Car-body plants need a floor-mounted six-axis robot arm that carries a spot-welding gun from station to station. It comes with its dress pack: the lines that bring weld power, servo power, signals, cooling water and air to the gun. The plants run their robots themselves and pay for the repairs. A stopped arm stops the line, so motors, lines and lubricant must be changed on the spot, and a joint must find its zero again without a measuring lab.

The arm works three shifts among dust and weld spatter. It bolts to existing floor plates with eight M20 anchors, at ±315 by ±235 mm and ±235 by ±315 mm from the centre. Guns have the ISO 9409-1-125-6-M10 face. A separate cabinet holds the drives (400 V, three-phase) and ends in heavy-duty plugs of size 16B. The gun takes two 16 mm water hoses and one 12 mm air hose.

The maker is a mid-sized robot builder with machining, welding, sheet-metal, moulding, paint and electronics shops, and with regular suppliers of forgings, castings, extrusions, heat treatment, gears and drive units.

| Need | Target or limit |
|---|---|
| Payload | 220 kg, its centre up to 0.3 m beyond the flange |
| Horizontal reach, column axis to wrist centre | at least 2,350 mm |
| Blind sector behind the arm | at most 10° |
| Speed, three main axes / three wrist axes | at least 90 / 130°/s |
| Roll of the wrist with the lines on | at least ±300° |
| Repeatability | ±0.3 mm |
| Mass with dress pack | at most 1,300 kg, for the plants' hoists |
| Protection | IP54 |
| Volume | 400 a year |
| Cost to make | at most €38,000 |

**Design reasoning**

The payload pulls with 2,160 N. I put the flange 240 mm from the bend axis, so a gun centred 0.3 m further out loads the bend and roll axes with 2,160 × 0.54 = 1,170 N m at rest.

For reach I take a shoulder 310 mm ahead of the column and 630 mm up, a lower arm of 1,075 mm, and a forearm of 1,250 mm whose axis lies 250 mm over the elbow. At 2,350 mm the elbow is still some 60° from straight, so the arm can move freely there. Shorter links would reach the point only when nearly stretched, where an arm can hardly move outward.

**Holding up the shoulder**

At full reach I estimate 10,700 N m on the shoulder. The reducer that I choose there, 370 mm across, bears 6,600 N m continuously, so something must help. A counterweight 0.6 m behind the axis would need about 1,000 kg to give 6,000 N m, which the hoist limit rules out. A parallel link would move the elbow motor down but adds joints that the plant must grease and replace. I choose a nitrogen gas spring between the turntable's tail and a fork in the lower arm. On a 56 mm rod, 13 MPa gives 32 kN. I estimate that it leaves the drive 6,600 N m in the worst position with the gun 0.3 m out. That is exactly the reducer's limit.

The cost limit decides the motors: one 5.9 kW size for the three main axes and one 2.5 kW size for the wrist, 1,200 of each a year, where six matched sizes would split the order. With 85% efficiency and the reducers' own limits, the axes get these torques:

- Swivel: ratio 150.5, 3,140 N m continuous and 7,840 peak. At full reach the gun has 220 × 3.18² = 2,220 kg m² and the arm an estimated 1,100, so they come up to 120°/s in 0.9 s.
- Shoulder: ratio 219, 6,600 and 16,500 N m.
- Elbow: ratio 201, 4,900 and 12,250 N m.
- Roll and bend: ratios 142 and 140, about 1,430 and 3,620 N m, against the 1,170 at rest.
- Twist: ratio 81, 800 and 2,000 N m.

All six reducers are bought cycloidal units with their own main bearings. A planetary gearbox with one arc minute of play would let a gun 3.2 m out wander by 0.9 mm. My own spur meshes matter much less: 0.15 mm of backlash at the swivel's 126 mm pitch radius, divided by 43, is under 0.1 mm at the gun. The flanks are still ground, because the 200 mm wheels of the wrist drives run at 18 m/s.

The lower arm hangs on one side of the shoulder, bolted to the reducer by 36 M10 screws on a 240 mm circle. The peak torque asks 138 kN of friction there. At 45 kN a screw and a friction of 0.15 the ring holds 243 kN. The arm is a hollow casting in ductile iron, with 12 mm walls and 24 mm round its windows. Base, turntable and tilting housing are of the same iron. At 400 a year a pattern pays, while a weldment would need jigs, stress relief and many hours of welding on each arm.

**Three drives through one forearm**

Motors in the wrist would be simplest, but three of 11 kg at 1.25 m add 400 N m to the elbow and as much to a shoulder that has none to spare. They stand above the elbow instead and drive three concentric shafts. The outer one, 50 mm across, turns the roll reducer. The middle one, 30 mm, turns the bend reducer through a bevel pair. The inner one, 15 mm, reaches the twist reducer through two bevel pairs and three spur gears. The price is a coupled wrist, which the controller has to compensate.

The inner shaft turns at 2,970 rpm and would whirl at about 1,900 if it were held only at its ends. A bronze bush halfway, centred by two O-rings, cures that: it lifts the whirling speed to over 6,000 rpm. The forearm tube grows more than the steel shafts when warm, so the outer shaft's front end floats in its reducer with 1 mm to spare.

Tube, elbow housing and wrist body are cast in A356 and heat-treated to T6, because their mass hangs on the shoulder and elbow. The gear cover, the twist housing and the wrist's covers are cut from solid 6061, for which no pattern is needed.

**Lines round six joints**

The shafts leave a gap of only 38 mm round them in the forearm, so the gun's lines go outside it, in a conduit of 56 mm bore. A whole turn of roll winds the conduit round the forearm and draws out about 330 mm of it. A spring retractor over the forearm gives 430 mm and takes the slack back. The conduit ends in a clamp on the wrist body, so bend and twist work only the free lines beyond it.

At the column both harnesses rise through the hollow swivel reducer, with acetal at every edge they touch. They stand upright for 0.5 m, so 178° of swivel is at most 356° a metre, against the 360 that the cables are rated for. That is close, so both bundles need a twisting test.

A fixed stop for the swivel loses too much angle. A 28 mm rib and a 36 mm pin at 260 mm radius block 14°, over the 10° limit. My pin tips over when the rib pushes it and stops the rib on the far side. That leaves ±178° to work in.

Brackets are laser-cut steel plate, and the conduit clamps are moulded polyamide, which pays because eighteen halves go on every arm.

**Putting it together and opening it again**

The base takes the swivel reducer and turntable, then come the shoulder reducer, lower arm, gas spring and elbow. The forearm is built with its shafts on the bench. The bevel gears on the front ends of these shafts go on while the shafts are backed from behind, through the opening for the twist motor. That motor then slides into a jaw coupling, so it also comes off alone. The dress pack is laid last, in open clamps.

For the plant's own repairs, every grease cavity has screw plugs, with an inlet and an outlet on opposite sides of each reducer. Reamed 6 mm holes beside joints 1 to 5 take a two-pin gauge for the zero, and the flange's dowel hole sets axis 6. Each motor comes off by its four flange screws, with the arm propped, as the brake goes with it. The lines come free once clamps and retractor are open; drawing them through the column is still to be tried.

**Check against the brief**

- Payload at 0.3 m: met at rest by the wrist, open at elbow and shoulder. Fully stretched, the load gives 3,900 N m at the elbow, and wrist and tube add about 1,200. The 5.9 kW motor gives 37.5 N m continuously, so it holds 37.5 × 201 × 0.85 = 6,400 N m against these 5,100. The reducer's 4,900 is a mean for its life in motion, which a hold doesn't use up, and its peak is far higher. But the controller limits the mean torque to 4,900, so that limit must be reset for long holds, if the supplier agrees. Whether the plants' heaviest cycles keep to that mean must still be checked. The wrist axes hold the load at rest. The shoulder has no margin, and the pieces weigh more than I budgeted, so long holds there probably exceed the 6,600 N m. The gas spring or the reducer must be made stronger, to suit the true weights, and long holds then tested. The shoulder reducer's bearings already take a tilting moment of 15,000 N m of their 16,000, which has to be worked out again from the true weights before release.
- Reach: met, 2,643 mm with the lower arm at its forward limit of 80°.
- Blind sector: met, 4°.
- Speed: met by the ratios, with 105°/s on the slowest main axis, its motor at 3,830 of 4,000 rpm, and 145°/s on the slowest wrist axes; under full load to be tested.
- Roll with lines: ±360° by the estimated draw, to be tested.
- Repeatability, IP54 and the dress pack's life in three shifts of weld spatter: to be tested.
- Mass: met by estimate. I budgeted 990 kg, but the pieces and wiring add up to about 1,150, so I state that mass for the hoists, and the arm must be weighed. What the castings gain has to fit in the 150 kg left.
- Volume: the processes suit 400 a year.
- Floor plates, tool face and plugs: met as given, as are the hoses, two of 16 mm and one of 12.
- Cost: not costed, so the €38,000 is open until pieces, drive units and labour are added up. The two motor sizes, the castings and the laser-cut brackets serve it.

Some weak spots stay open. Starts and stops tilt the swivel reducer with an estimated 28,100 N m of its 32,000, a rating that the supplier must confirm first. If every cycle ran at full load and acceleration, the turntable, lower arm and wrist body would use 90 to 95% of their fatigue limits. Castings usually get a factor of 1.5, and these miss it with 1.05 to 1.1. That can't stay, as a crack there could drop the gun on someone: all three need thicker walls where the stress peaks, worked out together with the tilting moments at swivel and shoulder. The model below still has the old castings, which may not go into production as drawn. At the ends of travel the conduit bends to 116 mm at the elbow and 112 mm at the wrist, where 148 is usual, so cycles that often go there will wear it out sooner. Its clamps and free lengths there must be changed until it keeps to 148.

design.py (build123d, millimetres) builds the pieces and their assembly, and ends with product, the parts list, where each made piece names the folder of its shop programs. Its other words: bodies: what moves as one, the first standing still; joins: how the copies of a body hold; joints: a tree, each at 0 in the pose drawn; stops: copies that meet at the end of a range; loops: pins that close a linkage; couples: gears, screws, belts and cables; followers: pushed along until they touch; springs: their two ends; order: each copy with the way it comes from, and how far; show: about six seconds of the product at work; stands: false if it is held, hung or bolted down; mounted: what a wall, door or bench holds; pushed: stays until it is moved on; carries: the load of its use; yearly: how many are made in a year; spec: the ratings, loads, sizes and flows of such a product; drives: what moves each axis; tools: tool points with their payload; harnesses: wires and cables with their ends, holds and runs, cut to length; tolerances: datums, sizes and fits that matter, by piece. Part 1 of 5:

FILE: design.py
"""Six-axis 220 kg industrial arm with a spot-welding dress pack."""

import math
from collections import Counter, namedtuple
from functools import cache

from build123d import *


X, Y, Z = Vector(1, 0, 0), Vector(0, 1, 0), Vector(0, 0, 1)

# ---------------------------------------------------------------- Axes
SHOULDER_X, SHOULDER_Z = 310, 630
ARM_LENGTH, ELBOW_OFFSET, FOREARM_LENGTH, FLANGE_DROP = 1075, 250, 1250, 240
LEAN, BEND = 54, 90

FLOOR = Location()
SHOULDER = Pos(SHOULDER_X, 0, SHOULDER_Z)
ARM = SHOULDER * Rot(0, -90 - LEAN, 0)  # x up the arm, z toward its back
FORE = Pos((ARM * Pos(ARM_LENGTH, 0, 0)).position + Z * ELBOW_OFFSET)  # on axis 4, over the elbow
WRIST = FORE * Pos(FOREARM_LENGTH, 0, 0)

# ---------------------------------------------------------------- Fits and standards
PITCH = {3: 0.5, 4: 0.7, 5: 0.8, 6: 1, 8: 1.25, 10: 1.5, 12: 1.75, 16: 2}
CLEAR = {3: 3.4, 4: 4.5, 5: 5.5, 6: 6.6, 8: 9, 10: 11, 12: 13.5, 16: 17.5, 20: 22}
COUNTERBORE = {5: 10, 6: 11, 8: 15, 10: 18}
PLAY, CUP_FIT, LIGHT_FIT, SEAL_FIT = 0.06, 0.02, 0.01, 0.3  # on the diameter
GEAR_FIT = {15: 0.015, 30: 0.025, 45: 0.03}  # by shaft: holds the peak torque, and goes on at 140 C, under the temper of the teeth
DRAFT = 1.5
SLOPE = math.tan(math.radians(DRAFT))
BACKLASH = 0.05  # of a mesh, in modules; each of its gears is thinned by half of it
GEAR_GRADE = 5  # ISO 1328
Key = namedtuple("Key", "width height sunk length")
KEYS = {15: Key(5, 5, 3, 16), 22: Key(6, 6, 3.5, 28), 30: Key(6, 4, 2.5, 18), 35: Key(10, 8, 5, 56), 45: Key(6, 4, 2.5, 18), 50: Key(6, 4, 2.5, 56)}  # DIN 6885, by shaft
SHORT_KEY = KEYS[15]._replace(length=12)

# ---------------------------------------------------------------- Bought drive units
Reducer = namedtuple("Reducer", "flange_d body_d length front flange case_pcd case_n case_screw out_d out_pcd out_n out_screw hole_d way_pcd way_d ratio mean peak tilt")
SWIVEL_UNIT = Reducer(440, 370, 125, 55, 30, 408, 16, 16, 350, 312, 16, 16, 130, 232, 24, 43, 3140, 7840, 32000)  # carries the whole arm: its weight and the shoulder's starts and stops tilt it
SHOULDER_UNIT = Reducer(370, 328, 140, 45, 30, 350, 24, 12, 320, 240, 36, 10, 55, 136, 24, 219, 6600, 16500, 16000)  # gas spring, load and a full-torque swing tilt it with 15000
MAIN_UNIT = Reducer(325, 284, 125, 45, 30, 304, 24, 10, 280, 240, 30, 10, 55, 136, 24, 201, 4900, 12250, 11000)
ROLL_UNIT = Reducer(216, 174, 90, 20, 20, 196, 24, 8, 170, 146, 16, 8, 64, 112, 10, 71, 1450, 3620, 6000)  # a gun 0.3 m off the flange tilts it with 1900, and 5500 at the bend's peak
WRIST_UNIT = Reducer(216, 174, 70, 20, 20, 196, 16, 8, 170, 146, 16, 8, 48, 112, 10, 71, 1450, 3620, 4400)  # takes the roll's peak as a tilting moment
TWIST_UNIT = Reducer(170, 138, 60, 18, 16, 154, 16, 6, 134, 100, 12, 8, 24, 64, 10, 81, 800, 2000, 2600)  # the same gun tilts it with 2350 at the bend's peak
GALLERY = 3  # the groove in a carrier's face that gathers the grease from its three ways
PILOT = 5
Motor = namedtuple("Motor", "square flange stator brake length cap_d pilot_d pcd screw shaft_d shaft_l rated peak")
MAIN_MOTOR = Motor(176, 20, 205, 270, 320, 116, 114.3, 200, 12, 35, 79, 37.5, 95)  # 5.9 kW at 1500 rpm; 4000 rpm at most
WRIST_MOTOR = Motor(130, 12, 130, 175, 210, 86, 110, 145, 8, 22, 45, 12, 36)  # 2.5 kW at 2000 rpm; 4000 rpm at most
SHAFT_COLLAR = 8
EFFICIENCY = 0.85
Bearing = namedtuple("Bearing", "bore d width")
B6002, B6009, B6906 = Bearing(15, 32, 9), Bearing(45, 75, 16), Bearing(30, 47, 9)
HK1512, HK2512, HK3012, HK4012, THRUST = Bearing(15, 21, 12), Bearing(25, 32, 12), Bearing(30, 37, 12), Bearing(40, 47, 12), Bearing(15, 28, 4)
SHIM, GEAR_WASHER, IDLER_WASHER = Bearing(15.1, 26, 1), Bearing(5.5, 18, 2), Bearing(25.1, 42, 1)
HARD_WASHER, THICK_WASHER = {8: Bearing(8, 16, 1.6), 10: Bearing(10, 20, 2)}, Bearing(10.5, 25, 4)  # an M10's 45 kN press on the gear cover with 205 MPa, on the cast tube with 115
INPUT_SEAL, SHAFT_SEAL, SLEEVE_SEAL = Bearing(55, 80, 10), Bearing(50, 65, 8), Bearing(105, 130, 12)
BEND_SEAL, TWIST_SEAL, NECK_SEAL = Bearing(30, 37, 4), Bearing(15, 21, 3), Bearing(30, 42, 7)  # keep the grease of the gear case, the roll reducer and the wrist apart
STEADY_BUSH, STEADY_X = Bearing(15.06, 19.5, 20), 700  # lifts the twist shaft's whirling speed from 1900 to over 6000 rpm
O_RING, O_RING_AT, O_GROOVE = Bearing(17, 20, 1.5), (4, 16), Bearing(17.6, 20, 2)  # two O-rings centre it in the raw bore, squeezed by 13 to 27 %

# ---------------------------------------------------------------- Gears and shafts
Gear = namedtuple("Gear", "module teeth width bore hub_d length journal", defaults=[0])
CENTRE_GEAR = Gear(3, 84, 20, 112, 130, 20)
SWIVEL_PINION = Gear(3, 24, 24, 35, 56, 77)
ROLL_WHEEL, ROLL_PINION = Gear(2, 100, 14, 45, 64, 33), Gear(2, 50, 15, 22, 40, 108, 14)  # a journal beyond the teeth runs in the gear cover
BEND_WHEEL, BEND_PINION = Gear(2, 100, 14, 30, 52, 22), Gear(2, 50, 15, 22, 40, 91, 31)
TWIST_GEAR, IDLER = Gear(2, 33, 14, 15, 0, 14), Gear(2, 33, 14, 32, 0, 14)
LARGE_MITRE, SMALL_MITRE = Gear(2.5, 32, 14, 30, 40, 64), Gear(2, 22, 9, 15, 26, 38)  # length: from the cone's apex
MITRE_FACE, SPACER_L = 17, 5
Shaft = namedtuple("Shaft", "d bore stock start end keys")
ROLL_SHAFT = Shaft(50, 34, 50, 237, 970, ((259, KEYS[45]), (926, KEYS[50])))
BEND_SHAFT = Shaft(30, 20, 30 + LIGHT_FIT, 212, FOREARM_LENGTH - SMALL_MITRE.length - SHIM.width - THRUST.width, ((224, KEYS[30]), (1196, KEYS[30])))  # its shafting is ordered ground to k5
TWIST_SHAFT = Shaft(15, 0, 15, 189, FOREARM_LENGTH - MITRE_FACE, ((198.5, KEYS[15]), (1222, KEYS[15])))
CROSS_SHAFT = Shaft(15, 0, 16, MITRE_FACE, 184, ((28, KEYS[15]), (160, KEYS[15])))
DOWN_SHAFT = Shaft(15, 0, 16, MITRE_FACE, 156, ((28, KEYS[15]), (148.5, SHORT_KEY)))
SHAFT_LEAD, SHAFT_RELIEF, CLIP_PLAY, BUSH_PLAY = 0.4, 0.1, 0.1, 0.5
SHAFT_CLIP, WHEEL_CLIP = Bearing(14.3, 19.5, 1), Bearing(42.5, 52, 1.75)  # DIN 471
BEND_CLIP, BUSH_CLIP = Bearing(29.2, 33.8, 1.5), Bearing(14.3, 17.8, 1.2)  # snap rings without lugs
WHEEL_NOSE, WHEEL_RECESS = Bearing(45, 53, 2), Bearing(46, 62, 6)  # the roll wheel bears on its bearing's inner ring, and its circlip lies sunk
COUPLING_D, COUPLING_HUB, COUPLING_JAWS, COUPLING_BORE = 55, 18, 18, 29

# ---------------------------------------------------------------- Base and connector box
FOOT, FOOT_T, FOOT_CORNER = 720, 30, 70
ANCHORS = (315, 235)  # eight M20
SWIVEL_Z, BASE_PLATE = 175, 30
PEDESTAL = [(0, 0), (296, 0), (296, 28), (270, 42, 20), (244, 160, 60), (240, 208, 8), (0, 208)]
PEDESTAL_ROOM = [(0, -4), (254, -4), (252, 40, 30), (228, 143, 20), (80, 143), (80, 180), (190, 180), (194, 212), (0, 212)]
TUNNEL_X, TUNNEL_W, TUNNEL_H, TUNNEL_WALL = -500, 236, 225, 18
SHEET, PLATE = 2.5, 8
BOX_Y, BOX_Z, BOX_DEPTH, BOX_LIP = (-322, 290), (5, 246), 197, 24
LID_GAP, FOAM_T, FOAM_W = 3, 4.5, 10
LID_WASHER, GASKET_T, GASKET_W = (5.3, 10, 1), 1.5, 18
CLINCH = {4: (5.4, 7.9), 5: (6.4, 8.7)}  # self-clinching nuts: shank and body
GROMMET_Y, GROMMET_Z, GROMMET_HOLE = 48, 95, 60
CABLE_D = {"main": 13, "wrist": 10.5, "encoder": 6.5, "weld": 10.5, "servo": 11.5, "sensors": 9}
# Each cable has a hole of its own in a grommet. Rows: the cable, the holes' radius from the middle and their angles
ARM_ENTRIES = [("main", 9.5, (0, 120, 240)), ("wrist", 18.5, (60, 180, 300)), ("encoder", 21.5, (-15, 15, 105, 135, 225, 255))]
GUN_ENTRIES = [("weld", 13, (0, 72, 144)), ("servo", 13, (216,)), ("sensors", 13, (288,))]
SOCKET_CUTOUT, SOCKET_HOLES, SOCKET_FLANGE = (86, 35), (103, 32), (113, 43)  # heavy-duty connector size 16B
BULKHEAD_AT, BULKHEAD_FLAT, HOSE_PITCH = (-430, 117, 172), (-360, 146), 28  # water and air join outside the electrical box
DRAIN_W, DRAIN_H, DRAIN_Y = 20, 4, 100
OUTLET_Y, OUTLET_Z, OUTLET_FLAT = 238, 159, (76, 145)  # the swivel's old grease leaves through the pedestal's side
CEILING_Z, CABLE_BORE, GUIDE_T, GUIDE_GRIP, WIDE_WASHER = 143, 91, 16, 7, Bearing(6.6, 22, 2)
ZERO_ANGLE, TILT_PIN_R, TILT_PIN_Z, TILT_PIN_D, TILT_PIN_SWING = -14, 260, 180, 36, 28  # the swivel's stop pin tips over, so that a whole turn is left
PIN_BOSS_Z, PIN_SLOT_Z, PIN_SLOT_W = TUNNEL_H, 152, 38
BOARD, BOARD_T, BOARD_HOLES, BOARD_AT, STANDOFF = (100, 80), 1.6, (90, 70), (195, 190), 10
CELL_X, CELL_ROW = 10, 20

# ---------------------------------------------------------------- Turntable
SKIRT_Z, DECK_Z, PAD_Z, SWIVEL_MOTOR_Z = 240, 365, 370, 400
DRUM = [(0, SKIRT_Z), (316, SKIRT_Z), (315, 278), (309, 284), (307, 338, 18), (262, DECK_Z, 40), (0, DECK_Z)]
DRUM_ROOM = [(226, SKIRT_Z - 4), (296, SKIRT_Z - 4), (291, 326, 12), (258, 346, 12), (226, 346, 12)]
GEAR_ROOM = [(0, SKIRT_Z - 4), (230, SKIRT_Z - 4), (230, 257), (182, 257), (182, 304), (135, 304), (135, 343, 4), (51, 343), (51, 380), (0, 380)]
SWIVEL_MOTOR_ANGLE, CENTRE_GEAR_Z = 112.5, 317
SHOULDER_Y, SHOULDER_MOTOR_Y, SHOULDER_R, RIM_R = 25, 204, 200, 218
UPRIGHT = [(0, 84), (SHOULDER_R, 84, 4), (SHOULDER_R, 134, 10), (RIM_R, 150, 14), (RIM_R, 184, 14), (168, 195, 20), (124, SHOULDER_MOTOR_Y), (0, SHOULDER_MOTOR_Y)]
UPRIGHT_ROOM = [(0, 70), (189, 70), (188, 97), (161, 97), (161, 172, 5), (36, 176), (36, 212), (0, 212)]
CLIP_PAD = (84, 112, 616, 668)  # for the clip of the motor cables
HEEL_X = 22  # the leg flares back to the motor's pad
UPRIGHT_LEG, LEG_Y = [(HEEL_X, 350), (75, 440, 150), (110, 640), (310, 630), (440, 470), (330, 420, 80), (262, 350, 40), (235, 300), (200, 300)], (102, 174)
GUSSET, GUSSET_X, GUSSET_W = [(-20, DECK_Z - 8), (-20, 336), (110, 336), (110, 450), (88, 425), (64, 386, 60)], (120, 226), 48  # as wide as the swivel's starts and stops ask
LIFTING_EAR, EAR_EYE = [(300, 800), (345, 862, 30), (470, 892, 45), (508, 800, 30), (480, 720)], (452, 838)
STOP_BLOCK, STOP_WINDOW = [(380, 500), (372, 432, 14), (496, 440, 14), (504, 464), (471, 532), (440, 560)], [(428, 448, 6), (474, 452, 6), (462, 489, 6), (434, 469, 6)]
STOP_FACE, STOP_TILT, STOP_Y, PAD_D, PAD_T = (484, 501), 26, 107, 40, 14
STOP_BEAM = [(262, 400, 10), (400, 434, 10), (400, 480, 10), (262, 460, 10)]
REAR_BLOCK, REAR_FACE, REAR_TILT = [(176, 749), (127, 799.7, 6), (96, 770, 20), (108, 600), (160, 600)], (146, 780), 44
GAS_Y, GAS_PIVOT, GAS_PIN = -115, (-201, 464), (120, -222)
PIN_D, PIN_L, FORK_Y, FORK_GAP = 40, 145, -200, 76
FORK_BOSS, FORK_CAST, FORK_FACED = 56, 64, 70  # bosses in the forks, and the gap between them as cast and as faced
CLEVIS = [(-236, 330), (-256, 420, 40), (-256, 520, 30), (-146, 520, 30), (-140, 420, 60), (-80, 350), (-80, 330)]
SIDE_PAD_Y = -322

# ---------------------------------------------------------------- Lower arm
# Rows: along the arm, outer side, inner side, front, back
ARM_ROWS = [(0, -186, 66, 165, 150), (110, -190, 68, 222, 134), (220, -196, 54, 250, 108), (330, -210, 28, 252, 86), (440, -227, -8, 238, 72), (550, -238, -40, 217, 62),
            (660, -244, -68, 194, 56), (770, -247, -82, 172, 58), (880, -248, -118, 154, 80), (990, -248, -138, 146, 120), (1075, -248, -140, 148, 148)]
ARM_CORNER, ARM_WALL, ARM_HOLLOW = 30, 12, (110, 920)
HUB_Y, HUB_SKIRT_Y, HUB_GRIP, ELBOW_Y = -40, 80, 40, -165
LOWER_HUB = [(0, HUB_Y - 2), (161, HUB_Y - 2, 8), (178, 8, 40), (SHOULDER_R - 1, 36, 30), (SHOULDER_R, HUB_SKIRT_Y), (0, HUB_SKIRT_Y)]
LOWER_DISH = [(0, -70), (148, -70), (143, -18), (98, -18), (88, 8, 14), (0, 8)]
LOWER_RECESS = [(0, 28), (98, 28), (98, 28.5), (157, 28.5), (157, 34), (168, 34), (168, 40), (188, 55, 6), (190, 100), (0, 100)]
HUB_WALL = [(0, -300), (184, -300), (184, 16), (203, 40), (203, 100), (0, 100)]  # where the arm's hollow ends
UPPER_HUB = [(0, -258), (159, -258, 8), (163, -135), (0, -135)]
UPPER_DISH = [(0, -280), (148, -280), (142, -208), (94, -208), (86, -236, 12), (0, -236)]
UPPER_RECESS = [(0, -220), (70, -220, 12), (84, -162), (137, -162), (137, -156), (146, -156), (148, -135.5), (176, -135.5), (176, -60), (0, -60)]
ARM_CUTAWAY = [(-40, -310), (158, -310), (382, 170), (-40, 170)]
ARCH_RISE = 16  # the back wall arches over the gas spring, clear of it with the rear pad squeezed
BACK_BEAD = [(110, 88), (350, 60, 200), (520, 60), (520, 200), (110, 200)]  # thickens the back wall inward round that opening, most at the hub that feeds it
FORK_EAR = [(300, -236), (170, -287, 60), (58, -282, 56), (58, -160, 58), (190, -158, 40), (280, -110)]
FORK_SLOT = [(0, -337), (40, -337), (178, -236, 30), (186, -200), (262, -60), (0, -60)]
FORK_ROOT, FORK_ROOT_Y = [(0, -330), (206, -330), (206, -200), (240, -130, 20), (176, -20), (0, -20)], -8
FORK_FOOT = [(0, -76), (60, -76), (68, -31, 50), (115, -31), (115, -20), (0, -20)]  # a fillet round the inner ear
ARM_WINDOWS = [[(603, -104, 24), (738, -92, 24), (738, 8, 24), (603, 8, 24)], [(468, -132, 24), (578, -122, 24), (578, 8, 24), (468, 8, 24)]]
BOSS_Y, LOWER_BOSSES, UPPER_BOSSES = -261, [(385, -128), (432, -128), (420, 10)], [(892, -72), (892, 20)]
CAP_D, CAP_T, CAP_PCD, CAP_GRIP = 100, 16, 72, 8
ARM_PANEL, PANEL_DEPTH = [(372, -188, 30), (872, -112, 24), (872, 22, 20), (372, 30, 24)], 4
PANEL_WALL = 24  # thickened inward, as the windows weaken it
SKIRT_STEP, SKIRT_DIMPLES = (180, 32, 212, 246), (221, 230, 239)  # radius, side and the two angles
SHOULDER_LUG, SHOULDER_LUG_Y = [(160, -134.2, 4), (172.5, -175, 6), (229, -92.5, 6), (192, -77.5, 4)], 128
LUG_WEB = [(153, -120), (170, -133), (196, -88), (178, -80)]
ELBOW_LUG_R, ELBOW_LUG, ELBOW_STOP_Y, ELBOW_STOP_ANGLES, ELBOW_STOP_GAP = 197, 44, -86, (-10, 80), 1  # the lug's places at the ends of the range, and its gap to each pad there

# ---------------------------------------------------------------- Elbow housing and forearm
ELBOW_MOTOR_Y = 90
ELBOW_HUB = [(0, -90), (166, -90), (169, 0), (167, 12, 10), (118, 82, 10), (117, ELBOW_MOTOR_Y), (0, ELBOW_MOTOR_Y)]
ELBOW_ROOM = [(0, -100), (139, -100), (139, 8, 20), (100, 58, 12), (36, 58), (36, 100), (0, 100)]
ELBOW_WEB = [(50, -98), (80, -78, 30), (140, -74), (252, -110), (252, -142, 14), (200, -186, 60), (150, -290), (0, -250)]  # a saddle from the hub to the back of the gear case
ELBOW_GUSSET = [(60, -160), (132, -140), (140, -120), (244, -120), (244, -140, 14), (112, -250), (60, -250)]
SADDLE_ANGLE, SADDLE_ROOMS = 37, [(100, 210, 22, (-30, 16)), (174, 238, 28, (-54, 46))]  # the saddle is a cored box
CASE_X, CASE_WALL, COVER_X, ROOT_X, CASE_TOP, CASE_SIDE = 135, 18, 253, 275, 136, -134
CASE = [(CASE_SIDE, -118, 6), (-66, -122), (-52, -136), (0, -138), (207, -133, 14), (207, CASE_TOP, 14), (-66, CASE_TOP, 30), (CASE_SIDE, 72, 16)]
# Steps and bosses on the case. Rows: back, front, then the two sides, bottom and top
CASE_STEPS = {"brow": (124, COVER_X, -152, -100, 42, 58), "upper step": (CASE_X, 240, -139, -100, 50, 86), "top step": (CASE_X, 226, -112, -70, 78, 116),
              "side pad": (CASE_X, COVER_X, -142, -100, -121, -42), "lug": (124, 148, -170, -104, -68, -44), "sill": (216, COVER_X, -170, -104, -123, -104),
              "ledge": (226, COVER_X, -80, 200, -157, -126)}
COVER_RIM, COVER_RIM_Y, COVER_RIM_D = 12, -96, 272
COVER = [(-170, -122, 6), (-70, -122, 20), (-52, -136, 20), (207, -133, 14), (207, CASE_TOP - 1, 14), (-66, CASE_TOP - 1, 30), (-128, 76, 20), (-134, 46, 12), (-170, 46, 6)]
COVER_SCREWS = [(0, 122), (-61, 106), (-106, 61), (-122, 0), (-106, -61), (-61, -106), (0, -122), (68, -116), (192, -117), (190, 0), (192, 117), (68, 116)]
PINION_ANGLE, WHEEL_ROOM_X = 27, 215
ENTRY_X, GLAND_HOLES, GLAND_T, GLAND_L = 186, (60, 60), 6, 38
CABLE_WAY = [(-122, -24, 12), (-66, -24, 12), (-66, 66, 62), (52, 66, 8), (52, 106, 8), (-80, 106, 20), (-122, 66, 20)]
ROOT_T, ROOT_PCD, ROOT_PILOT, ROOT_R, ROOT_NECK, ROLL_X, DRUM_X = 22, 196, 130, 111.5, 85, 1046, 1006
TUBE = [(0, ROOT_X - PILOT), (64, ROOT_X - PILOT), (65 - PLAY / 2, ROOT_X - 4), (65 - PLAY / 2, ROOT_X), (ROOT_R, ROOT_X), (ROOT_R, ROOT_X + ROOT_T), (ROOT_NECK, ROOT_X + ROOT_T),
        (ROOT_NECK, 304), (78, 312, 12), (73, 390, 200), (73, 924, 30), (101, 954, 12), (108, 968, 8), (108, DRUM_X), (0, DRUM_X)]
WALL_X, ROLL_PORT_X = 890, 950  # a wall with a lip seal shuts the roll reducer's grease in
TUBE_ROOM = [(0, 260), (29, 260), (29, 300), (62, 306, 12), (63, 390), (63, WALL_X - 18, 6), (29, WALL_X - 16), (29, WALL_X), (63, WALL_X, 6),
             (63, 927, 30), (84, 952, 8), (84, 1016), (0, 1016)]
POST_X, POST_Z, SPARE_BOSS_X = 472, 92, 688
MARK_PADS = ((-41, -18), (-12, 12), (18, 41))

# ---------------------------------------------------------------- Wrist
WRIST_R, WRIST_SIDE, WRIST_BORE, BEND_Y, BEND_GRIP = 96, -72, 164, 36, 15
NECK = [(0, -209), (91, -209), (91, -184), (64, -184), (64, -179), (54, -172, 6), (54, -126, 20), (88, -36), (0, -36)]
NECK_BLEND = 35  # the neck flares into the drum
NECK_R, NECK_GRIP, NECK_BEARINGS = NECK[1][0], 20, (-204, -110, -101)
WRIST_COVER_PCD, WRIST_COVER_H, SIDE_COVER_PCD, LID_T = 178, 22, 92, 8
TILT_RING = [(0, 76), (108, 76), (108, 101, 6), (94, 116, 10), (0, 124)]
SIDE_HALF, SIDE_Y, SIDE_TOP, CHAMBER_D = 56, 190, 60, 76
SIDE_PLAN, SIDE_COVER_T, SIDE_COVER_EDGE = [(-57, -125, 30), (57, -125, 30), (57, 57, 56), (-57, 57, 56)], 22, 5
DOWN_Y, DOWN_BEARINGS = 132, (SMALL_MITRE.length + SPACER_L, 128)
TILT_BOTTOM, TWIST_R, TWIST_Z, CHANNEL_TOP, CHANNEL_R, CHANNEL_WALL = -160, 86, -220, -141, 38, 8
TWIST_GEAR_Z, TWIST_PLATE, SUMP_H, SUMP_Y = -DOWN_SHAFT.end, 26, 48, 92
TOOL_D, TOOL_PCD, TOOL_RECESS, TOOL_SCREW = 160, 125, 80, 10  # ISO 9409-1-125-6-M10

# ---------------------------------------------------------------- Dress pack
DRESS_BORE, DRESS_D, HARNESS_BORE, HARNESS_D, SLEEVED_D, BUNDLE_D, CLIP_T = 56, 74, 36, 48, 31.6, 42, 2.5
CLAMP_W, CLAMP_L, CLAMP_SPAN, CLAMP_WALL, LARGE_HALF, SMALL_HALF = 128, 36, 100, 3, 44.5, 34.5
GRIP_RIB, GRIP_SLIT = 2, 4  # a rib lies in a groove of the conduit; a slit lets a ring spring over the crests
LOWER_HOLDER, UPPER_HOLDER, HOLDER_TILT = (473, -59), (1012, 6), 7
# Both clamps of the elbow loop lead it outward, so that it winds round axis 3 as the forearm swings over
WING_X, WING_ROOT, WING_CLAMP, WING_TURN, END_CLAMP, END_TURN = 242, (-105, -20), (244, -62), 51, (469, -128), 124
SIDE_CLAMP, SIDE_TILT, INNER_CLAMP = (-45, 400), 18, (-98, 436)
RETRACTOR_Y, RETRACTOR_FOOT, RETRACTOR_FEET, FOOT_SPAN = 40, 70, (105, 338), 68
SHELL_TAIL = -358
SHELL = [(0, SHELL_TAIL), (27, SHELL_TAIL, 3), (27, SHELL_TAIL + 10, 2), (20, SHELL_TAIL + 13, 2), (24, -332), (57, -290, 30), (57, 421), (0, 425)]
SLIDER_X, SLIDER_L, SLIDER_BACK, STROKE, COLLAR_X, SLIDEWAY_R, RUN_OUT = -200, 50, 22, 430, 400, 51, 10
SLIDEWAY = (SLIDER_X + RUN_OUT, COLLAR_X)
SHELL_ROOM = [(0, -318), (27, -318), (51, -287), (51, SLIDER_X - 8), (44, SLIDER_X - 8), (44, SLIDER_X), (52, SLIDER_X), (52, SLIDER_X + RUN_OUT),
              (SLIDEWAY_R, SLIDER_X + RUN_OUT), (SLIDEWAY_R, 414), (45, 414), (45, 430), (0, 430)]
SHELL_SCREWS, SHELL_BOSS = [(-333, 0), (-255, -64), (70, -64), (400, -64), (400, 64), (70, 64)], 18
SHELL_SLOT = (-306, 50)
SPRING_WIRE, SPRING_D, SPRING_COILS, SPRING_FREE = 5.6, 92, 16, 660  # shot-peened; 80 to 400 N and a stress range of 440 MPa over the 330 that a whole turn of the wrist draws
SPRING_FITTED, SPRING_SEAT_R = COLLAR_X - SLIDER_X - SLIDER_BACK, SPRING_D / 2 + 2  # the coils swell as they close
COLLAR_CUP = COLLAR_X - SLIDER_X - SLIDER_L - STROKE  # houses the spring's end, and stops the slider before the coils close
KNUCKLE, KNUCKLE_D, KNUCKLE_LUG, ROD_D, HOLDER_Y, HOLDER_END = (-10, -199), 56, (42, 13), 30, (-238, -206), 82  # the lug's reach from the rod, and half its height
OUTLET, HOLDER_T, SLEEVE_D, SLEEVE_WALL = (145, -234), 46, 92, 10
SLEEVE_TOP, SLEEVE_L, BANDS = -84, 192, (-162, -266)
COIL_AT, COIL_TURN, COIL_W, COIL_H, COIL_TURNS, COIL_LEAD, COIL_SHRINK, COIL_SLACK = (740, -315, 932), 42, 158, 198, 2, 36, 24, 6
PROTECTORS = [((1069, -103, 239), (0.93, -0.33, -0.18)), ((1163, -138, 212), (0.88, -0.33, -0.35)), ((1248, -170, 167), (0.78, -0.31, -0.54)),
              ((1315, -199, 106), (0.62, -0.26, -0.74)), ((1365, -220, 27), (0.41, -0.18, -0.9))]  # centres and axes, on the conduit


# ================================================================ Modelling features
def facing(out, at=(0, 0, 0), turned=0):
    """The plane through a point that looks along out, turned about it."""
    plane = Plane(at, Y if abs(out.X) > 0.8 else X, out)
    return Plane(plane.location * Rot(0, 0, turned))


def spot(place, *point):
    return (place * Pos(*point)).position


def way(place, direction):
    return spot(place, Vector(direction)) - place.position


def polar(radius, angle):
    return radius * math.cos(math.radians(angle)), radius * math.sin(math.radians(angle))


def on(plane, points):
    return [plane.from_local_coords(p) for p in points]


def circle_of(plane, pcd, count, first=None, skip=()):
    first = 180 / count if first is None else first
    return on(plane, [polar(pcd / 2, first + 360 * k / count) for k in range(count) if k not in skip])


def corners_of(plane, size):
    return on(plane, [(i * size[0] / 2, j * size[1] / 2) for i in (-1, 1) for j in (-1, 1)])


def outline(corners, plane=Plane.XY):
    """A closed sketch through corners (x, y) or (x, y, radius)."""
    with BuildSketch(plane) as sketch:
        Polygon(*[c[:2] for c in corners], align=None)
        for c in corners:
            if len(c) > 2:
                fillet(sketch.vertices().sort_by_distance((*c[:2], 0))[0], c[2])
    return sketch.sketch


def oblong(x0, x1, y0, y1, radius):
    return [(x0, y0, radius), (x1, y0, radius), (x1, y1, radius), (x0, y1, radius)]


def centred(size, radius):
    return oblong(*(i * s / 2 for s in size for i in (-1, 1)), radius)


def turn(profile, plane=Plane.XY, mode=Mode.ADD):
    """Revolves a profile of (radius, height) about the plane's normal."""
    revolve(outline(profile, Plane(plane.origin, plane.x_dir, -plane.y_dir)), Axis(plane.origin, plane.z_dir), mode=mode)


def rod(d, start, end, plane=Plane.XY, mode=Mode.ADD):
    turn([(0, start), (d / 2, start), (d / 2, end), (0, end)], plane, mode)


def rib(corners, y0, y1, mode=Mode.ADD, taper=0, edge=0):
    """Extrudes an outline of (x, z) from y0 to y1, with its edges rounded if need be."""
    side = 1 if y1 < y0 else -1
    with BuildPart(mode=Mode.PRIVATE) as prism:
        extrude(outline([(c[0], side * c[1], *c[2:]) for c in corners], Plane((0, y0, 0), X, -Y * side)), abs(y1 - y0), taper=taper)
        if edge:
            fillet(prism.faces().filter_by(Axis.Y).edges(), edge)
    add(prism.part, mode=mode)


def drafted_rib(corners, y0, y1, edge):
    """A rib that tapers both ways from the parting at y = 0, with rounded edges."""
    with BuildPart(mode=Mode.PRIVATE) as prism:
        for y in (y0, y1):
            rib(corners, 0, y, taper=2)
        fillet(prism.faces().filter_by(Axis.Y).edges(), edge)
    add(prism.part)


def pad(corners, z0, z1, mode=Mode.ADD, taper=0):
    """Extrudes an outline of (x, y) up from z0 to z1."""
    extrude(outline(corners, Plane.XY.offset(z0)), z1 - z0, taper=taper, mode=mode)


# A seat is a round recess below a plane, with a lead-in. Holes are plain (through), drilled (blind), flat, reamed (blind), fitted (reamed through), tapped (blind) or threaded (through).
Seat = namedtuple("Seat", "plane d depth lead", defaults=[1])
Holes = namedtuple("Holes", "out points d depth kind", defaults=["plain"])


def drill_size(holes):
    if holes.kind in ("tapped", "threaded"):
        return round(holes.d - PITCH[holes.d] + 0.01, 1)
    return holes.d - 0.2 if holes.kind in ("reamed", "fitted") else holes.d


def drill_depth(holes):
    """How deep the full diameter of the drill goes under a blind thread or a reamed hole."""
    return holes.depth + (3 * PITCH[holes.d] if holes.kind == "tapped" else 0.5)


def machine(*features):
    for f in features:
        with BuildPart(mode=Mode.PRIVATE) as cutter:
            r = f.d / 2
            if isinstance(f, Seat):
                turn([(0, 0), *([(r + f.lead, 0)] if f.lead else []), (r, -f.lead), (r, -f.depth), (0, -f.depth)])
            elif f.kind in ("tapped", "reamed"):
                core, deep = drill_size(f) / 2, drill_depth(f)
                above = 1 if f.kind == "reamed" else 0
                turn([(0, above), (r, above), (r, -f.depth), (core, -f.depth), (core, -deep), (0, -deep - 0.6 * core)])
            elif f.kind == "drilled":
                turn([(0, 0), (r, 0), (r, -f.depth), (0, -f.depth - 0.6 * r)])
            else:
                rod(f.d, -f.depth, 0)
        with Locations(*([f.plane] if isinstance(f, Seat) else [facing(f.out, p) for p in f.points])):
            add(cutter.part, mode=Mode.SUBTRACT)


def clearance(holes, thickness):
    """The holes in a piece that lies on the given tapped ones."""
    return Holes(holes.out, [p + holes.out * thickness for p in holes.points], CLEAR[holes.d], thickness)


def fitted(dowels, thickness):
    """The holes in a piece that slides over the given dowels."""
    return Holes(dowels.out, [p + dowels.out * thickness for p in dowels.points], dowels.d, thickness, "fitted")


def counterbores(holes, thickness, grip, d=None):
    return Holes(holes.out, [p + holes.out * thickness for p in holes.points], d or COUNTERBORE[holes.d], thickness - grip, "flat")


def plug_seat(port):
    """The spot face that a grease plug's collar seals on."""
    return counterbores(port, 3, 0, port.d + 6)


def case_seat(unit, face):
    return Seat(face.offset(-unit.front - unit.flange), unit.body_d, unit.length - unit.front - unit.flange + 2)


def case_holes(unit, face, depth, skip=(), under=0):
    return Holes(face.z_dir, circle_of(face.offset(-unit.front - unit.flange - under), unit.case_pcd, unit.case_n, skip=skip), unit.case_screw, depth, "tapped")


def output_seat(unit, face):
    return Seat(facing(-face.z_dir, face.offset(-PILOT).origin), unit.out_d, PILOT)


def output_holes(unit, face=Plane.XY, skip=()):
    return Holes(face.z_dir, circle_of(face, unit.out_pcd, unit.out_n, skip=skip), unit.out_screw, 2 * unit.out_screw + 3, "tapped")


def output_dowel(unit, face=Plane.XY):
    return Holes(face.z_dir, circle_of(face, unit.out_pcd, 1, 90), 10, 15, "reamed")


def heading(angle):
    """A direction in the plane of the arm, from +x toward +z."""
    return X.rotate(Axis.Y, -angle)


def pad_hole(plane):
    return Holes(plane.z_dir, [plane.origin], 8, 16, "tapped")


def motor_holes(motor, face, depth, kind="tapped"):
    return Holes(face.z_dir, circle_of(face, motor.pcd, 4), motor.screw, depth, kind)


def pitch_r(gear):
    return gear.module * gear.teeth / 2


# ================================================================ Joint faces, and what is machined on each piece
SWIVEL_FACE = facing(-Z, (0, 0, SWIVEL_Z))
SHOULDER_FACE = facing(-Y, (SHOULDER_X, SHOULDER_Y, SHOULDER_Z))
ARM_LOWER_FACE, ARM_UPPER_FACE = facing(-Y, (0, SHOULDER_Y, 0)), facing(-Y, (ARM_LENGTH, ELBOW_Y, 0))
ELBOW_FACE = facing(-Y, (0, ELBOW_Y, -ELBOW_OFFSET))
ROLL_FACE, NECK_FACE = facing(X, (ROLL_X, 0, 0)), facing(X, (ROLL_X - FOREARM_LENGTH, 0, 0))
BEND_FACE = facing(-Y, (0, BEND_Y, 0))
TWIST_FACE = facing(-Z, (0, 0, TWIST_Z))
SHOULDER_AXIS, ELBOW_AXIS = facing(Y, SHOULDER.position), facing(Y, (0, 0, -ELBOW_OFFSET))

SWIVEL_MOTOR_AT = polar(pitch_r(CENTRE_GEAR) + pitch_r(SWIVEL_PINION), SWIVEL_MOTOR_ANGLE)
PINION_AT = {"roll": polar(pitch_r(ROLL_WHEEL) + pitch_r(ROLL_PINION), PINION_ANGLE), "bend": polar(pitch_r(BEND_WHEEL) + pitch_r(BEND_PINION), -PINION_ANGLE), "twist": (0, 0)}
MOTOR_FACE = {"swivel": facing(Z, (*SWIVEL_MOTOR_AT, SWIVEL_MOTOR_Z)), "shoulder": SHOULDER_AXIS.offset(SHOULDER_MOTOR_Y), "elbow": ELBOW_AXIS.offset(ELBOW_MOTOR_Y),
              **{axis: facing(-X, (CASE_X, *at)) for axis, at in PINION_AT.items()}}
MOTOR_HOLES = {axis: motor_holes(WRIST_MOTOR, face, CASE_WALL + 3) if axis in PINION_AT else motor_holes(MAIN_MOTOR, face, 23) for axis, face in MOTOR_FACE.items()}

# Base
ANCHOR_POINTS = [Vector(i * a, j * b, FOOT_T) for a, b in (ANCHORS, ANCHORS[::-1]) for i in (-1, 1) for j in (-1, 1)]
ANCHOR_HOLES = [Holes(Z, ANCHOR_POINTS, 46, 2, "flat"), Holes(Z, ANCHOR_POINTS, CLEAR[20], FOOT_T), Holes(Z, [Vector(0, j * 330, FOOT_T) for j in (-1, 1)], 16, FOOT_T)]
SWIVEL_OUTPUT = output_holes(SWIVEL_UNIT, SWIVEL_FACE)
SWIVEL_SPOT_FACES = Holes(-Z, clearance(SWIVEL_OUTPUT, BASE_PLATE + 2).points, 30, 2, "flat")
SOLE_RECESS = Seat(facing(-Z), 554, 10, 0)
SOLE_HOLES = Holes(-Z, circle_of(SOLE_RECESS.plane.offset(-SOLE_RECESS.depth), 532, 6), 6, 12, "tapped")
BOX_HOLES = Holes(-X, [Vector(TUNNEL_X, y, z) for y in (-70, 70) for z in (28, TUNNEL_H - 10)], 6, 16, "tapped")
BULKHEAD = facing(Y, BULKHEAD_AT)
BULKHEAD_HOLES = Holes(Y, corners_of(BULKHEAD, SOCKET_HOLES), 4, 8, "tapped")
HOSE_HOLES = Holes(Y, on(BULKHEAD, [(k * HOSE_PITCH, 0) for k in (-1, 0, 1)]), 22, TUNNEL_WALL)
TUNNEL_CLIP_HOLE = Holes(Z, [Vector(-300, -15, TUNNEL_WALL)], 6, TUNNEL_WALL, "threaded")
GUIDE_FACE = facing(Z, (0, 0, CEILING_Z))
GUIDE_HOLES = Holes(-Z, circle_of(GUIDE_FACE, 182, 3, 30), 6, 14, "tapped")
SWIVEL_DRAIN = Holes(Z, [Vector(0, SWIVEL_UNIT.way_pcd / 2, SWIVEL_Z)], 16, SWIVEL_Z - OUTLET_Z + 4, "drilled")
ZERO = facing(Z, turned=ZERO_ANGLE)
TILT_PIN = ZERO.shift_origin(ZERO.x_dir * TILT_PIN_R).offset(TILT_PIN_Z)
TILT_AXLE = Holes(ZERO.x_dir, on(TILT_PIN, [(37.4, 0)]), 12, 72, "reamed")
PIN_SLOT_L = (TILT_PIN_D + 2 * polar(PIN_BOSS_Z - TILT_PIN_Z, TILT_PIN_SWING)[1]) / math.cos(math.radians(TILT_PIN_SWING))

# Turntable
SWIVEL_CASE, SHOULDER_CASE = case_holes(SWIVEL_UNIT, SWIVEL_FACE, 29), case_holes(SHOULDER_UNIT, SHOULDER_FACE, 23)
SHOULDER_SEAT = case_seat(SHOULDER_UNIT, SHOULDER_FACE)
SHOULDER_RECESS = Seat(SHOULDER_SEAT.plane.offset(16), SHOULDER_UNIT.flange_d + 6, 16, 0)
SLEEVE_SEAT = Seat(facing(Z, (0, 0, PAD_Z)), 108, 28)
SLEEVE_HOLES = Holes(Z, circle_of(SLEEVE_SEAT.plane, 122, 3, 50), 5, 13, "tapped")
TAIL_HOLES = Holes(Z, [Vector(x, y, PAD_Z) for x, y in ((-172, -12), (-172, 48), (-206, 48))], 8, 20, "tapped")
LEG_CLIP_HOLE = Holes(-X, [Vector(CLIP_PAD[0], 126, SHOULDER_Z)], 6, 16, "tapped")
SIDE_HOLES = Holes(-Y, [Vector(x, SIDE_PAD_Y, z) for x, z in ((-55, 270), (15, 270), (-20, 305))], 8, 20, "tapped")
PIVOT_FACE = facing(-Y, (GAS_PIVOT[0], FORK_Y, GAS_PIVOT[1]))
KEEPER_HOLES = Holes(-Y, corners_of(PIVOT_FACE, (44, 70)), 8, 20, "tapped")
STOP_PLANES = [facing(heading(tilt), (x, STOP_Y, z)) for (x, z), tilt in ((STOP_FACE, STOP_TILT), (REAR_FACE, REAR_TILT))]

# Grease goes in on one side of each reducer, through the ways in its carrier, and out on the other side
NECK_PORT = NECK_FACE.offset(NECK_GRIP / 2).origin
ROLL_DRAIN = Holes(-X, [NECK_FACE.origin + Y * ROLL_UNIT.way_pcd / 2], 10, NECK_GRIP / 2 + 2, "drilled")
GREASE = {"swivel": Holes(Z, [Vector(95, -40, PAD_Z)], 10, 28, "threaded"),
          "swivel outlet": Holes(Y, [Vector(0, OUTLET_Y, OUTLET_Z)], 16, 16, "tapped"),
          "shoulder": Holes(Y, circle_of(MOTOR_FACE["shoulder"], 206, 1, -90), 10, 34, "threaded"),
          "shoulder outlet": Holes(-Y, [heading(180 - LEAN) * SHOULDER_UNIT.way_pcd / 2 + Y * 10], 10, SHOULDER_Y - 10, "threaded"),
          "elbow": Holes(Y, circle_of(MOTOR_FACE["elbow"], 200, 1, 180), 10, 42, "threaded"),
          "elbow outlet": Holes(-Y, [Vector(ARM_LENGTH, -234, 54)], 10, 14, "threaded"),
          "gear case": Holes(X, [Vector(ROOT_X, 150, z) for z in (-106, 106)], 10, ROOT_X - COVER_X, "threaded"),
          "roll inlet": Holes(-Z, [Vector(ROLL_PORT_X, 0, -118)], 10, 44, "threaded"),
          "roll outlet": Holes(Y, [NECK_PORT + Y * (NECK_R - 2)], 10, 10, "tapped"),
          "twist outlet": Holes(-Z, [TWIST_FACE.origin], 10, 8, "threaded"),
          "wrist inlet": Holes(X, [X * (WRIST_R + 2)], 10, 17, "threaded"),
          "wrist outlet": Holes(-Y, [Vector(-31, WRIST_SIDE - WRIST_COVER_H, -39)], 10, WRIST_COVER_H - 1, "threaded"),
          "tilt": Holes(Z, [Vector(0, DOWN_Y, SIDE_TOP + 2)], 10, 25, "threaded"),
          "sump": Holes(-Z, [Vector(0, DOWN_Y + 8, TILT_BOTTOM - SUMP_H)], 10, 12, "threaded")}
OUTLET_BORES = {name: GREASE[name]._replace(d=drill_size(GREASE[name]), depth=GREASE[name].points[0].Y - drain.points[0].Y, kind="drilled")
                for name, drain in (("swivel outlet", SWIVEL_DRAIN), ("roll outlet", ROLL_DRAIN))}
TWIST_PORT = GREASE["twist outlet"]._replace(out=Z, points=[Vector()])

# Mastering: a two-pin gauge drops into the holes on the two sides of a joint when the lower arm is upright, the forearm level and the flange down.
# Axis 6 is set by the tool flange's dowel hole
GAUGE = {link: [Holes(out, [Vector(at)], 6, 6, "reamed") for out, at in holes] for link, holes in {
    "base": [(ZERO.x_dir, ZERO.from_local_coords((296.3, 0, 215)))],
    "turntable": [(ZERO.x_dir, ZERO.from_local_coords((325, 0, 262))), (X, (SHOULDER_X + SHOULDER_R, 116, SHOULDER_Z))],
    "lower arm": [(-Z, (0, 68, -SHOULDER_R)), (Z, (ARM_LENGTH, -148, 163))],
    "elbow housing": [(-X, (-168, -45, -ELBOW_OFFSET))],
    "forearm tube": [(-Y, (978, -111, 0))],
    "wrist body": [(-Y, (-194, -91, 0)), (X, (WRIST_R, 28, 0))],
    "tilt housing": [(X, (108, 88, 0)), (-X, (-TWIST_R, 0, -152))]}.items()}

# Lower arm
SHOULDER_OUTPUT, ELBOW_OUTPUT = output_holes(SHOULDER_UNIT, ARM_LOWER_FACE), output_holes(MAIN_UNIT, ARM_UPPER_FACE)
ARM_PILOTS = [Seat(facing(Y, face.offset(-9).origin), unit.out_d, 9) for face, unit in ((ARM_LOWER_FACE, SHOULDER_UNIT), (ARM_UPPER_FACE, MAIN_UNIT))]
ARM_OUTLETS = [GREASE["shoulder outlet"], GREASE["elbow outlet"]]
PIN_FACE = facing(-Y, (GAS_PIN[0], FORK_Y, GAS_PIN[1]))
CAP_HOLES = Holes(-Y, circle_of(PIN_FACE, CAP_PCD, 6), 8, 20, "tapped")
LOWER_BOSS_HOLES, UPPER_BOSS_HOLES = (Holes(-Y, [Vector(x, BOSS_Y, z) for x, z in bosses], 8, 15, "tapped") for bosses in (LOWER_BOSSES, UPPER_BOSSES))

# Pivot pins, from the outer end: a puller thread, the grease way to the eye, and a dowel against turning
PULLER_THREAD = Holes(Z, [Vector()], 10, 20, "tapped")
GREASE_WAYS = [Holes(Z, [Vector()], 8.5, GAS_Y - FORK_Y + 4, "drilled"), Holes(Y, [Vector(0, PIN_D / 2, FORK_Y - GAS_Y)], 4, PIN_D / 2 - 2)]
PIN_DOWEL, KEEPER_DOWEL, CAP_DOWEL = (Holes(face.z_dir, on(face, [(13, 0)]), 6, 10, "reamed") for face in (Plane.XY, PIVOT_FACE, PIN_FACE))
GREASE |= {name: Holes(-Y, [face.offset(t).origin], 10, t, "threaded") for name, face, t in (("keeper", PIVOT_FACE, PLATE), ("cap", PIN_FACE, CAP_T))}

# Elbow housing, gear cover and forearm tube
ELBOW_CASE, ROLL_CASE = case_holes(MAIN_UNIT, ELBOW_FACE, 23), case_holes(ROLL_UNIT, ROLL_FACE, 17.5)
COVER_HOLES = Holes(X, [Vector(COVER_X, y, z) for y, z in COVER_SCREWS], 10, 25, "tapped")
COVER_DOWELS = Holes(X, [Vector(COVER_X, y, z) for y, z in ((-88, -88), (168, 0))], 10, 17, "reamed")
ELBOW_STOPS = [facing(heading(a - s), ELBOW_AXIS.origin + Y * ELBOW_STOP_Y + heading(a) * ELBOW_LUG_R + heading(a + s) * (ELBOW_LUG / 2 + ELBOW_STOP_GAP + PAD_T)) for a, s in zip(ELBOW_STOP_ANGLES, (90, -90))]
ROOT_HOLES = Holes(X, circle_of(facing(X, (ROOT_X, 0, 0)), ROOT_PCD, 16), 10, ROOT_X - COVER_X, "threaded")
ROOT_DOWELS = Holes(X, circle_of(facing(X, (ROOT_X, 0, 0)), ROOT_PCD, 2, 45), 10, 15, "reamed")
ROOT_SOCKETS = fitted(ROOT_DOWELS, ROOT_T)
TOP_HOLES = Holes(Z, [Vector(x, y, CASE_TOP) for x in (165, 205) for y in (-42, 66)], 8, 20, "tapped")
GLAND_PLANE = facing(-Y, (ENTRY_X, CASE_SIDE, 0))
ENTRY_HOLES = Holes(-Y, corners_of(GLAND_PLANE, GLAND_HOLES), 6, 14, "tapped")
POST_HOLE = Holes(Z, [Vector(POST_X, 0, POST_Z)], 8, 20.5, "tapped")

TUBE_SEATS = [Seat(facing(-X, (ROOT_X - PILOT, 0, 0)), B6009.d - LIGHT_FIT, B6009.width), Seat(facing(-X, (ROOT_X - PILOT + B6009.width, 0, 0)), SHAFT_SEAL.d, SHAFT_SEAL.width + 1)]
WALL_SEAT = Seat(facing(X, (WALL_X, 0, 0)), SHAFT_SEAL.d, SHAFT_SEAL.width + 1)
RETAINER_HOLES = Holes(-X, circle_of(TUBE_SEATS[0].plane, 96, 2, 90), 8, 19.5, "tapped")

# Wrist body, tilting housing and twist housing
ROLL_OUTPUT, BEND_OUTPUT = output_holes(ROLL_UNIT, NECK_FACE), output_holes(WRIST_UNIT, BEND_FACE, skip=(7, 8))
ROLL_DOWEL, BEND_DOWEL = output_dowel(ROLL_UNIT, NECK_FACE), output_dowel(WRIST_UNIT, BEND_FACE)
NECK_SEAT = Seat(facing(-X, NECK_FACE.origin), B6906.d - LIGHT_FIT, NECK_BEARINGS[2] + B6906.width - NECK_BEARINGS[0], 0.5)
WRIST_MOUTH = Seat(facing(-Y, (0, WRIST_SIDE, 0)), WRIST_BORE, BEND_Y - BEND_GRIP - WRIST_SIDE)
WRIST_COVER_HOLES = Holes(-Y, circle_of(WRIST_MOUTH.plane, WRIST_COVER_PCD, 8), 5, 14, "tapped")
COVER_CROWN = WRIST_MOUTH.plane.offset(WRIST_COVER_H)
HANGER_HOLES = Holes(-Y, on(COVER_CROWN, [(x, j * z) for x, z in ((22, 28), (48, 16)) for j in (-1, 1)]), 8, 14, "tapped")
UNDER_CHANNEL = (10, 11, 12, 13)  # these screws of the twist reducer end in the twist housing
BEND_CASE, TWIST_CASE = case_holes(WRIST_UNIT, BEND_FACE, 17.5), case_holes(TWIST_UNIT, TWIST_FACE, 15, skip=UNDER_CHANNEL, under=TWIST_PLATE)
TWIST_CASE_SHORT = case_holes(TWIST_UNIT, TWIST_FACE, 16, skip=set(range(TWIST_UNIT.case_n)) - set(UNDER_CHANNEL))
TWIST_DOWELS = Holes(-Z, circle_of(facing(Z, (0, 0, TILT_BOTTOM)), TWIST_UNIT.case_pcd, 2, 22.5), 8, 13, "reamed")
CARRIER_RELIEF, SCREW_RELIEF = Seat(facing(-Z, (0, 0, TILT_BOTTOM)), 124, 2, 0), Seat(facing(-Z, (0, 0, CHANNEL_TOP)), 24, 8, 0)
CHAMBER = Seat(facing(Y, (0, SIDE_Y, 0)), CHAMBER_D, 70)
SIDE_COVER_HOLES = Holes(Y, circle_of(CHAMBER.plane, SIDE_COVER_PCD, 6, 0, skip=(1, 2)) + [Vector(i * x, SIDE_Y, z) for x, z in ((46, -54), (36, -106)) for i in (-1, 1)], 5, 14, "tapped")
DOWN_SEAT = Seat(facing(-Z, (0, DOWN_Y, CHANNEL_TOP)), B6002.d - LIGHT_FIT, -CHANNEL_TOP - DOWN_BEARINGS[0], 0.5)
CIRCLIP_GROOVE = Seat(facing(Z, (0, DOWN_Y, -DOWN_BEARINGS[1] - B6002.width)), 33.7, 1.3, 0)  # DIN 472
DOWN_PASSAGE = Holes(-Z, [DOWN_SEAT.plane.origin], 28, 116)
IDLER_SEAT = Seat(facing(-Z, (0, DOWN_Y / 2, CHANNEL_TOP)), 12, 6, 0.5)
IDLER_HOLE = Holes(-Z, [IDLER_SEAT.plane.offset(-IDLER_SEAT.depth).origin], 6, 11, "tapped")
SUMP_HOLES = Holes(-Z, circle_of(facing(Z, (0, DOWN_Y, TILT_BOTTOM)), 93, 6, 0, skip=(4, 5)), 6, 15, "tapped")
SUMP_DOWELS = Holes(-Z, circle_of(facing(Z, (0, DOWN_Y, TILT_BOTTOM)), CHANNEL_R + SIDE_HALF, 3, 30, skip=(2,)), 10, 15, "reamed")  # the twist housing braces the web through them
TWIST_BORE = Seat(facing(-Z, (0, 0, TILT_BOTTOM - TWIST_PLATE)), TWIST_UNIT.body_d, TWIST_PLATE)
SUMP = Seat(facing(Z, (0, DOWN_Y, TILT_BOTTOM)), 64, SUMP_H - 12)
TWIST_OUTPUT = output_holes(TWIST_UNIT, TWIST_FACE)
TOOL_FACE = facing(-Z, (0, 0, -FLANGE_DROP))
TOOL_T = FLANGE_DROP + TWIST_Z
TOOL_HOLES = [clearance(TWIST_OUTPUT, TOOL_T), counterbores(TWIST_OUTPUT, TOOL_T, 11), Holes(-Z, circle_of(TOOL_FACE, TOOL_PCD, 6, 0), TOOL_SCREW, TOOL_T + PILOT, "threaded"),
              Holes(-Z, circle_of(TOOL_FACE, TOOL_PCD, 1, 30), 10, 12, "reamed")]

# Retractor, about its own axis
RETRACTOR = FORE * Pos(0, RETRACTOR_Y, CASE_TOP + PLATE + RETRACTOR_FOOT)
SHELL_HOLES = Holes(Z, [Vector(x, y, 0) for x, y in SHELL_SCREWS], 6, 30, "threaded")
SHELL_DOWELS = Holes(Z, [Vector(x, 62, 0) for x in (140, 372)], 6, 8, "reamed")
FOOT_HOLES = Holes(Z, [Vector(x, j * FOOT_SPAN / 2, -RETRACTOR_FOOT) for x in RETRACTOR_FEET for j in (-1, 1)], 8, PLATE, "threaded")

# The upper holder plate, about axis 3, and the wing that is folded out from it
UPPER_FACE = facing(-Y, (ARM_LENGTH, BOSS_Y, 0), 270 - LEAN)
WING_FACE = Plane(UPPER_FACE.from_local_coords((WING_X, 0)), -Y, -UPPER_FACE.x_dir)

# A stack of conduit clamps stands on a plane whose x runs along the conduit.
Stack = namedtuple("Stack", "body place plane halves screw")
STACKS = {"dress start": Stack("turntable", FLOOR, facing(Z, (-455, 62, PAD_Z + PLATE), 215), [LARGE_HALF], 100),
          "dress side": Stack("turntable", FLOOR, facing(-Y, (SIDE_CLAMP[0], SIDE_PAD_Y - PLATE, SIDE_CLAMP[1]), SIDE_TILT), [LARGE_HALF], 100),
          "harness start": Stack("turntable", FLOOR, facing(Z, (-345, -85, PAD_Z + PLATE), 255), [SMALL_HALF], 80),
          "harness side": Stack("turntable", FLOOR, facing(Y, (INNER_CLAMP[0], SIDE_PAD_Y, INNER_CLAMP[1])), [SMALL_HALF], 80),
          "lower holder": Stack("lower arm", ARM, facing(-Y, (LOWER_HOLDER[0], BOSS_Y - PLATE, LOWER_HOLDER[1]), HOLDER_TILT), [SMALL_HALF, LARGE_HALF], 170),
          "elbow holder": Stack("lower arm", ARM, facing(-Y, (UPPER_HOLDER[0], BOSS_Y - PLATE, UPPER_HOLDER[1]), HOLDER_TILT), [SMALL_HALF], 80),
          "upper holder": Stack("lower arm", ARM, Plane(WING_FACE.location * facing(-Z, (*WING_CLAMP, 0), -WING_TURN).location), [LARGE_HALF], 100),
          "dress end": Stack("forearm", FORE, facing(-Z, (*END_CLAMP, CASE_TOP), -END_TURN), [LARGE_HALF], 100)}


def stack_holes(name):
    plane = STACKS[name].plane
    return Holes(plane.z_dir, on(plane, [(0, j * CLAMP_SPAN / 2) for j in (-1, 1)]), 8, PLATE, "threaded")


MOTOR_CLIP_HOLE = Holes(-Z, [Vector(40, 16, CASE_TOP)], 6, PLATE, "threaded")
LOOP_CLIP_HOLE = Holes(Z, [Vector(300, 166, CASE_TOP + PLATE)], 6, PLATE, "threaded")

# Flat steel pieces: the plane of the underside, the outline, the thickness and the holes
Flat = namedtuple("Flat", "plane corners thickness holes")
TAIL_PLATE = Flat(facing(Z, (0, 0, PAD_Z)), [(-156, -28, 8), (-156, 64, 8), (-400, 84, 30), (-474, 130, 8), (-514, 102, 8), (-456, -12, 20), (-414, -92, 8), (-284, -126, 8), (-266, -28, 12)], PLATE,
                  [clearance(TAIL_HOLES, PLATE), stack_holes("dress start"), stack_holes("harness start")])
SIDE_PLATE = Flat(facing(-Y, (0, SIDE_PAD_Y, 0)), [(-72, 254, 8), (32, 254, 8), (32, 300, 20), (-40, 474, 10), (-104, 504, 10), (-146, 504, 8), (-146, 366, 20)], PLATE,
                  [clearance(SIDE_HOLES, PLATE), stack_holes("dress side"), stack_holes("harness side")])
LOWER_PLATE = Flat(facing(-Y, (0, BOSS_Y, 0)), [(345, -146, 10), (505, -146, 10), (490, 28, 10), (400, 28, 10), (345, -90, 10)], PLATE, [clearance(LOWER_BOSS_HOLES, PLATE), stack_holes("lower holder")])
FOLD_R = 2.5 * PLATE
UPPER_PLATE = Flat(UPPER_FACE, [*((WING_X - FOLD_R, y) for y in WING_ROOT), (190, WING_ROOT[1], 20), (62, 29, 8), (-5, -90, 8), (34, -114, 20), (140, -149, 10), (190, WING_ROOT[0], 20)], PLATE,
                   [clearance(UPPER_BOSS_HOLES, PLATE), stack_holes("elbow holder")])
WING = Flat(WING_FACE, [*((FOLD_R, y) for y in WING_ROOT[::-1]), (250, WING_ROOT[0], 20), (284, -122, 6), (311, -87, 6), (206, -2, 10), (170, WING_ROOT[1], 20)], PLATE, [stack_holes("upper holder")])
HANGER = Flat(COVER_CROWN, [(8, 46, 10), (8, -130, 30), (-36, -176, 20), (-36, -226, 20), (66, -226, 30), (66, 30, 20)], PLATE,
              [clearance(HANGER_HOLES, PLATE), Holes(-Y, on(COVER_CROWN.offset(PLATE), [KNUCKLE]), ROD_D + 0.2, PLATE)])
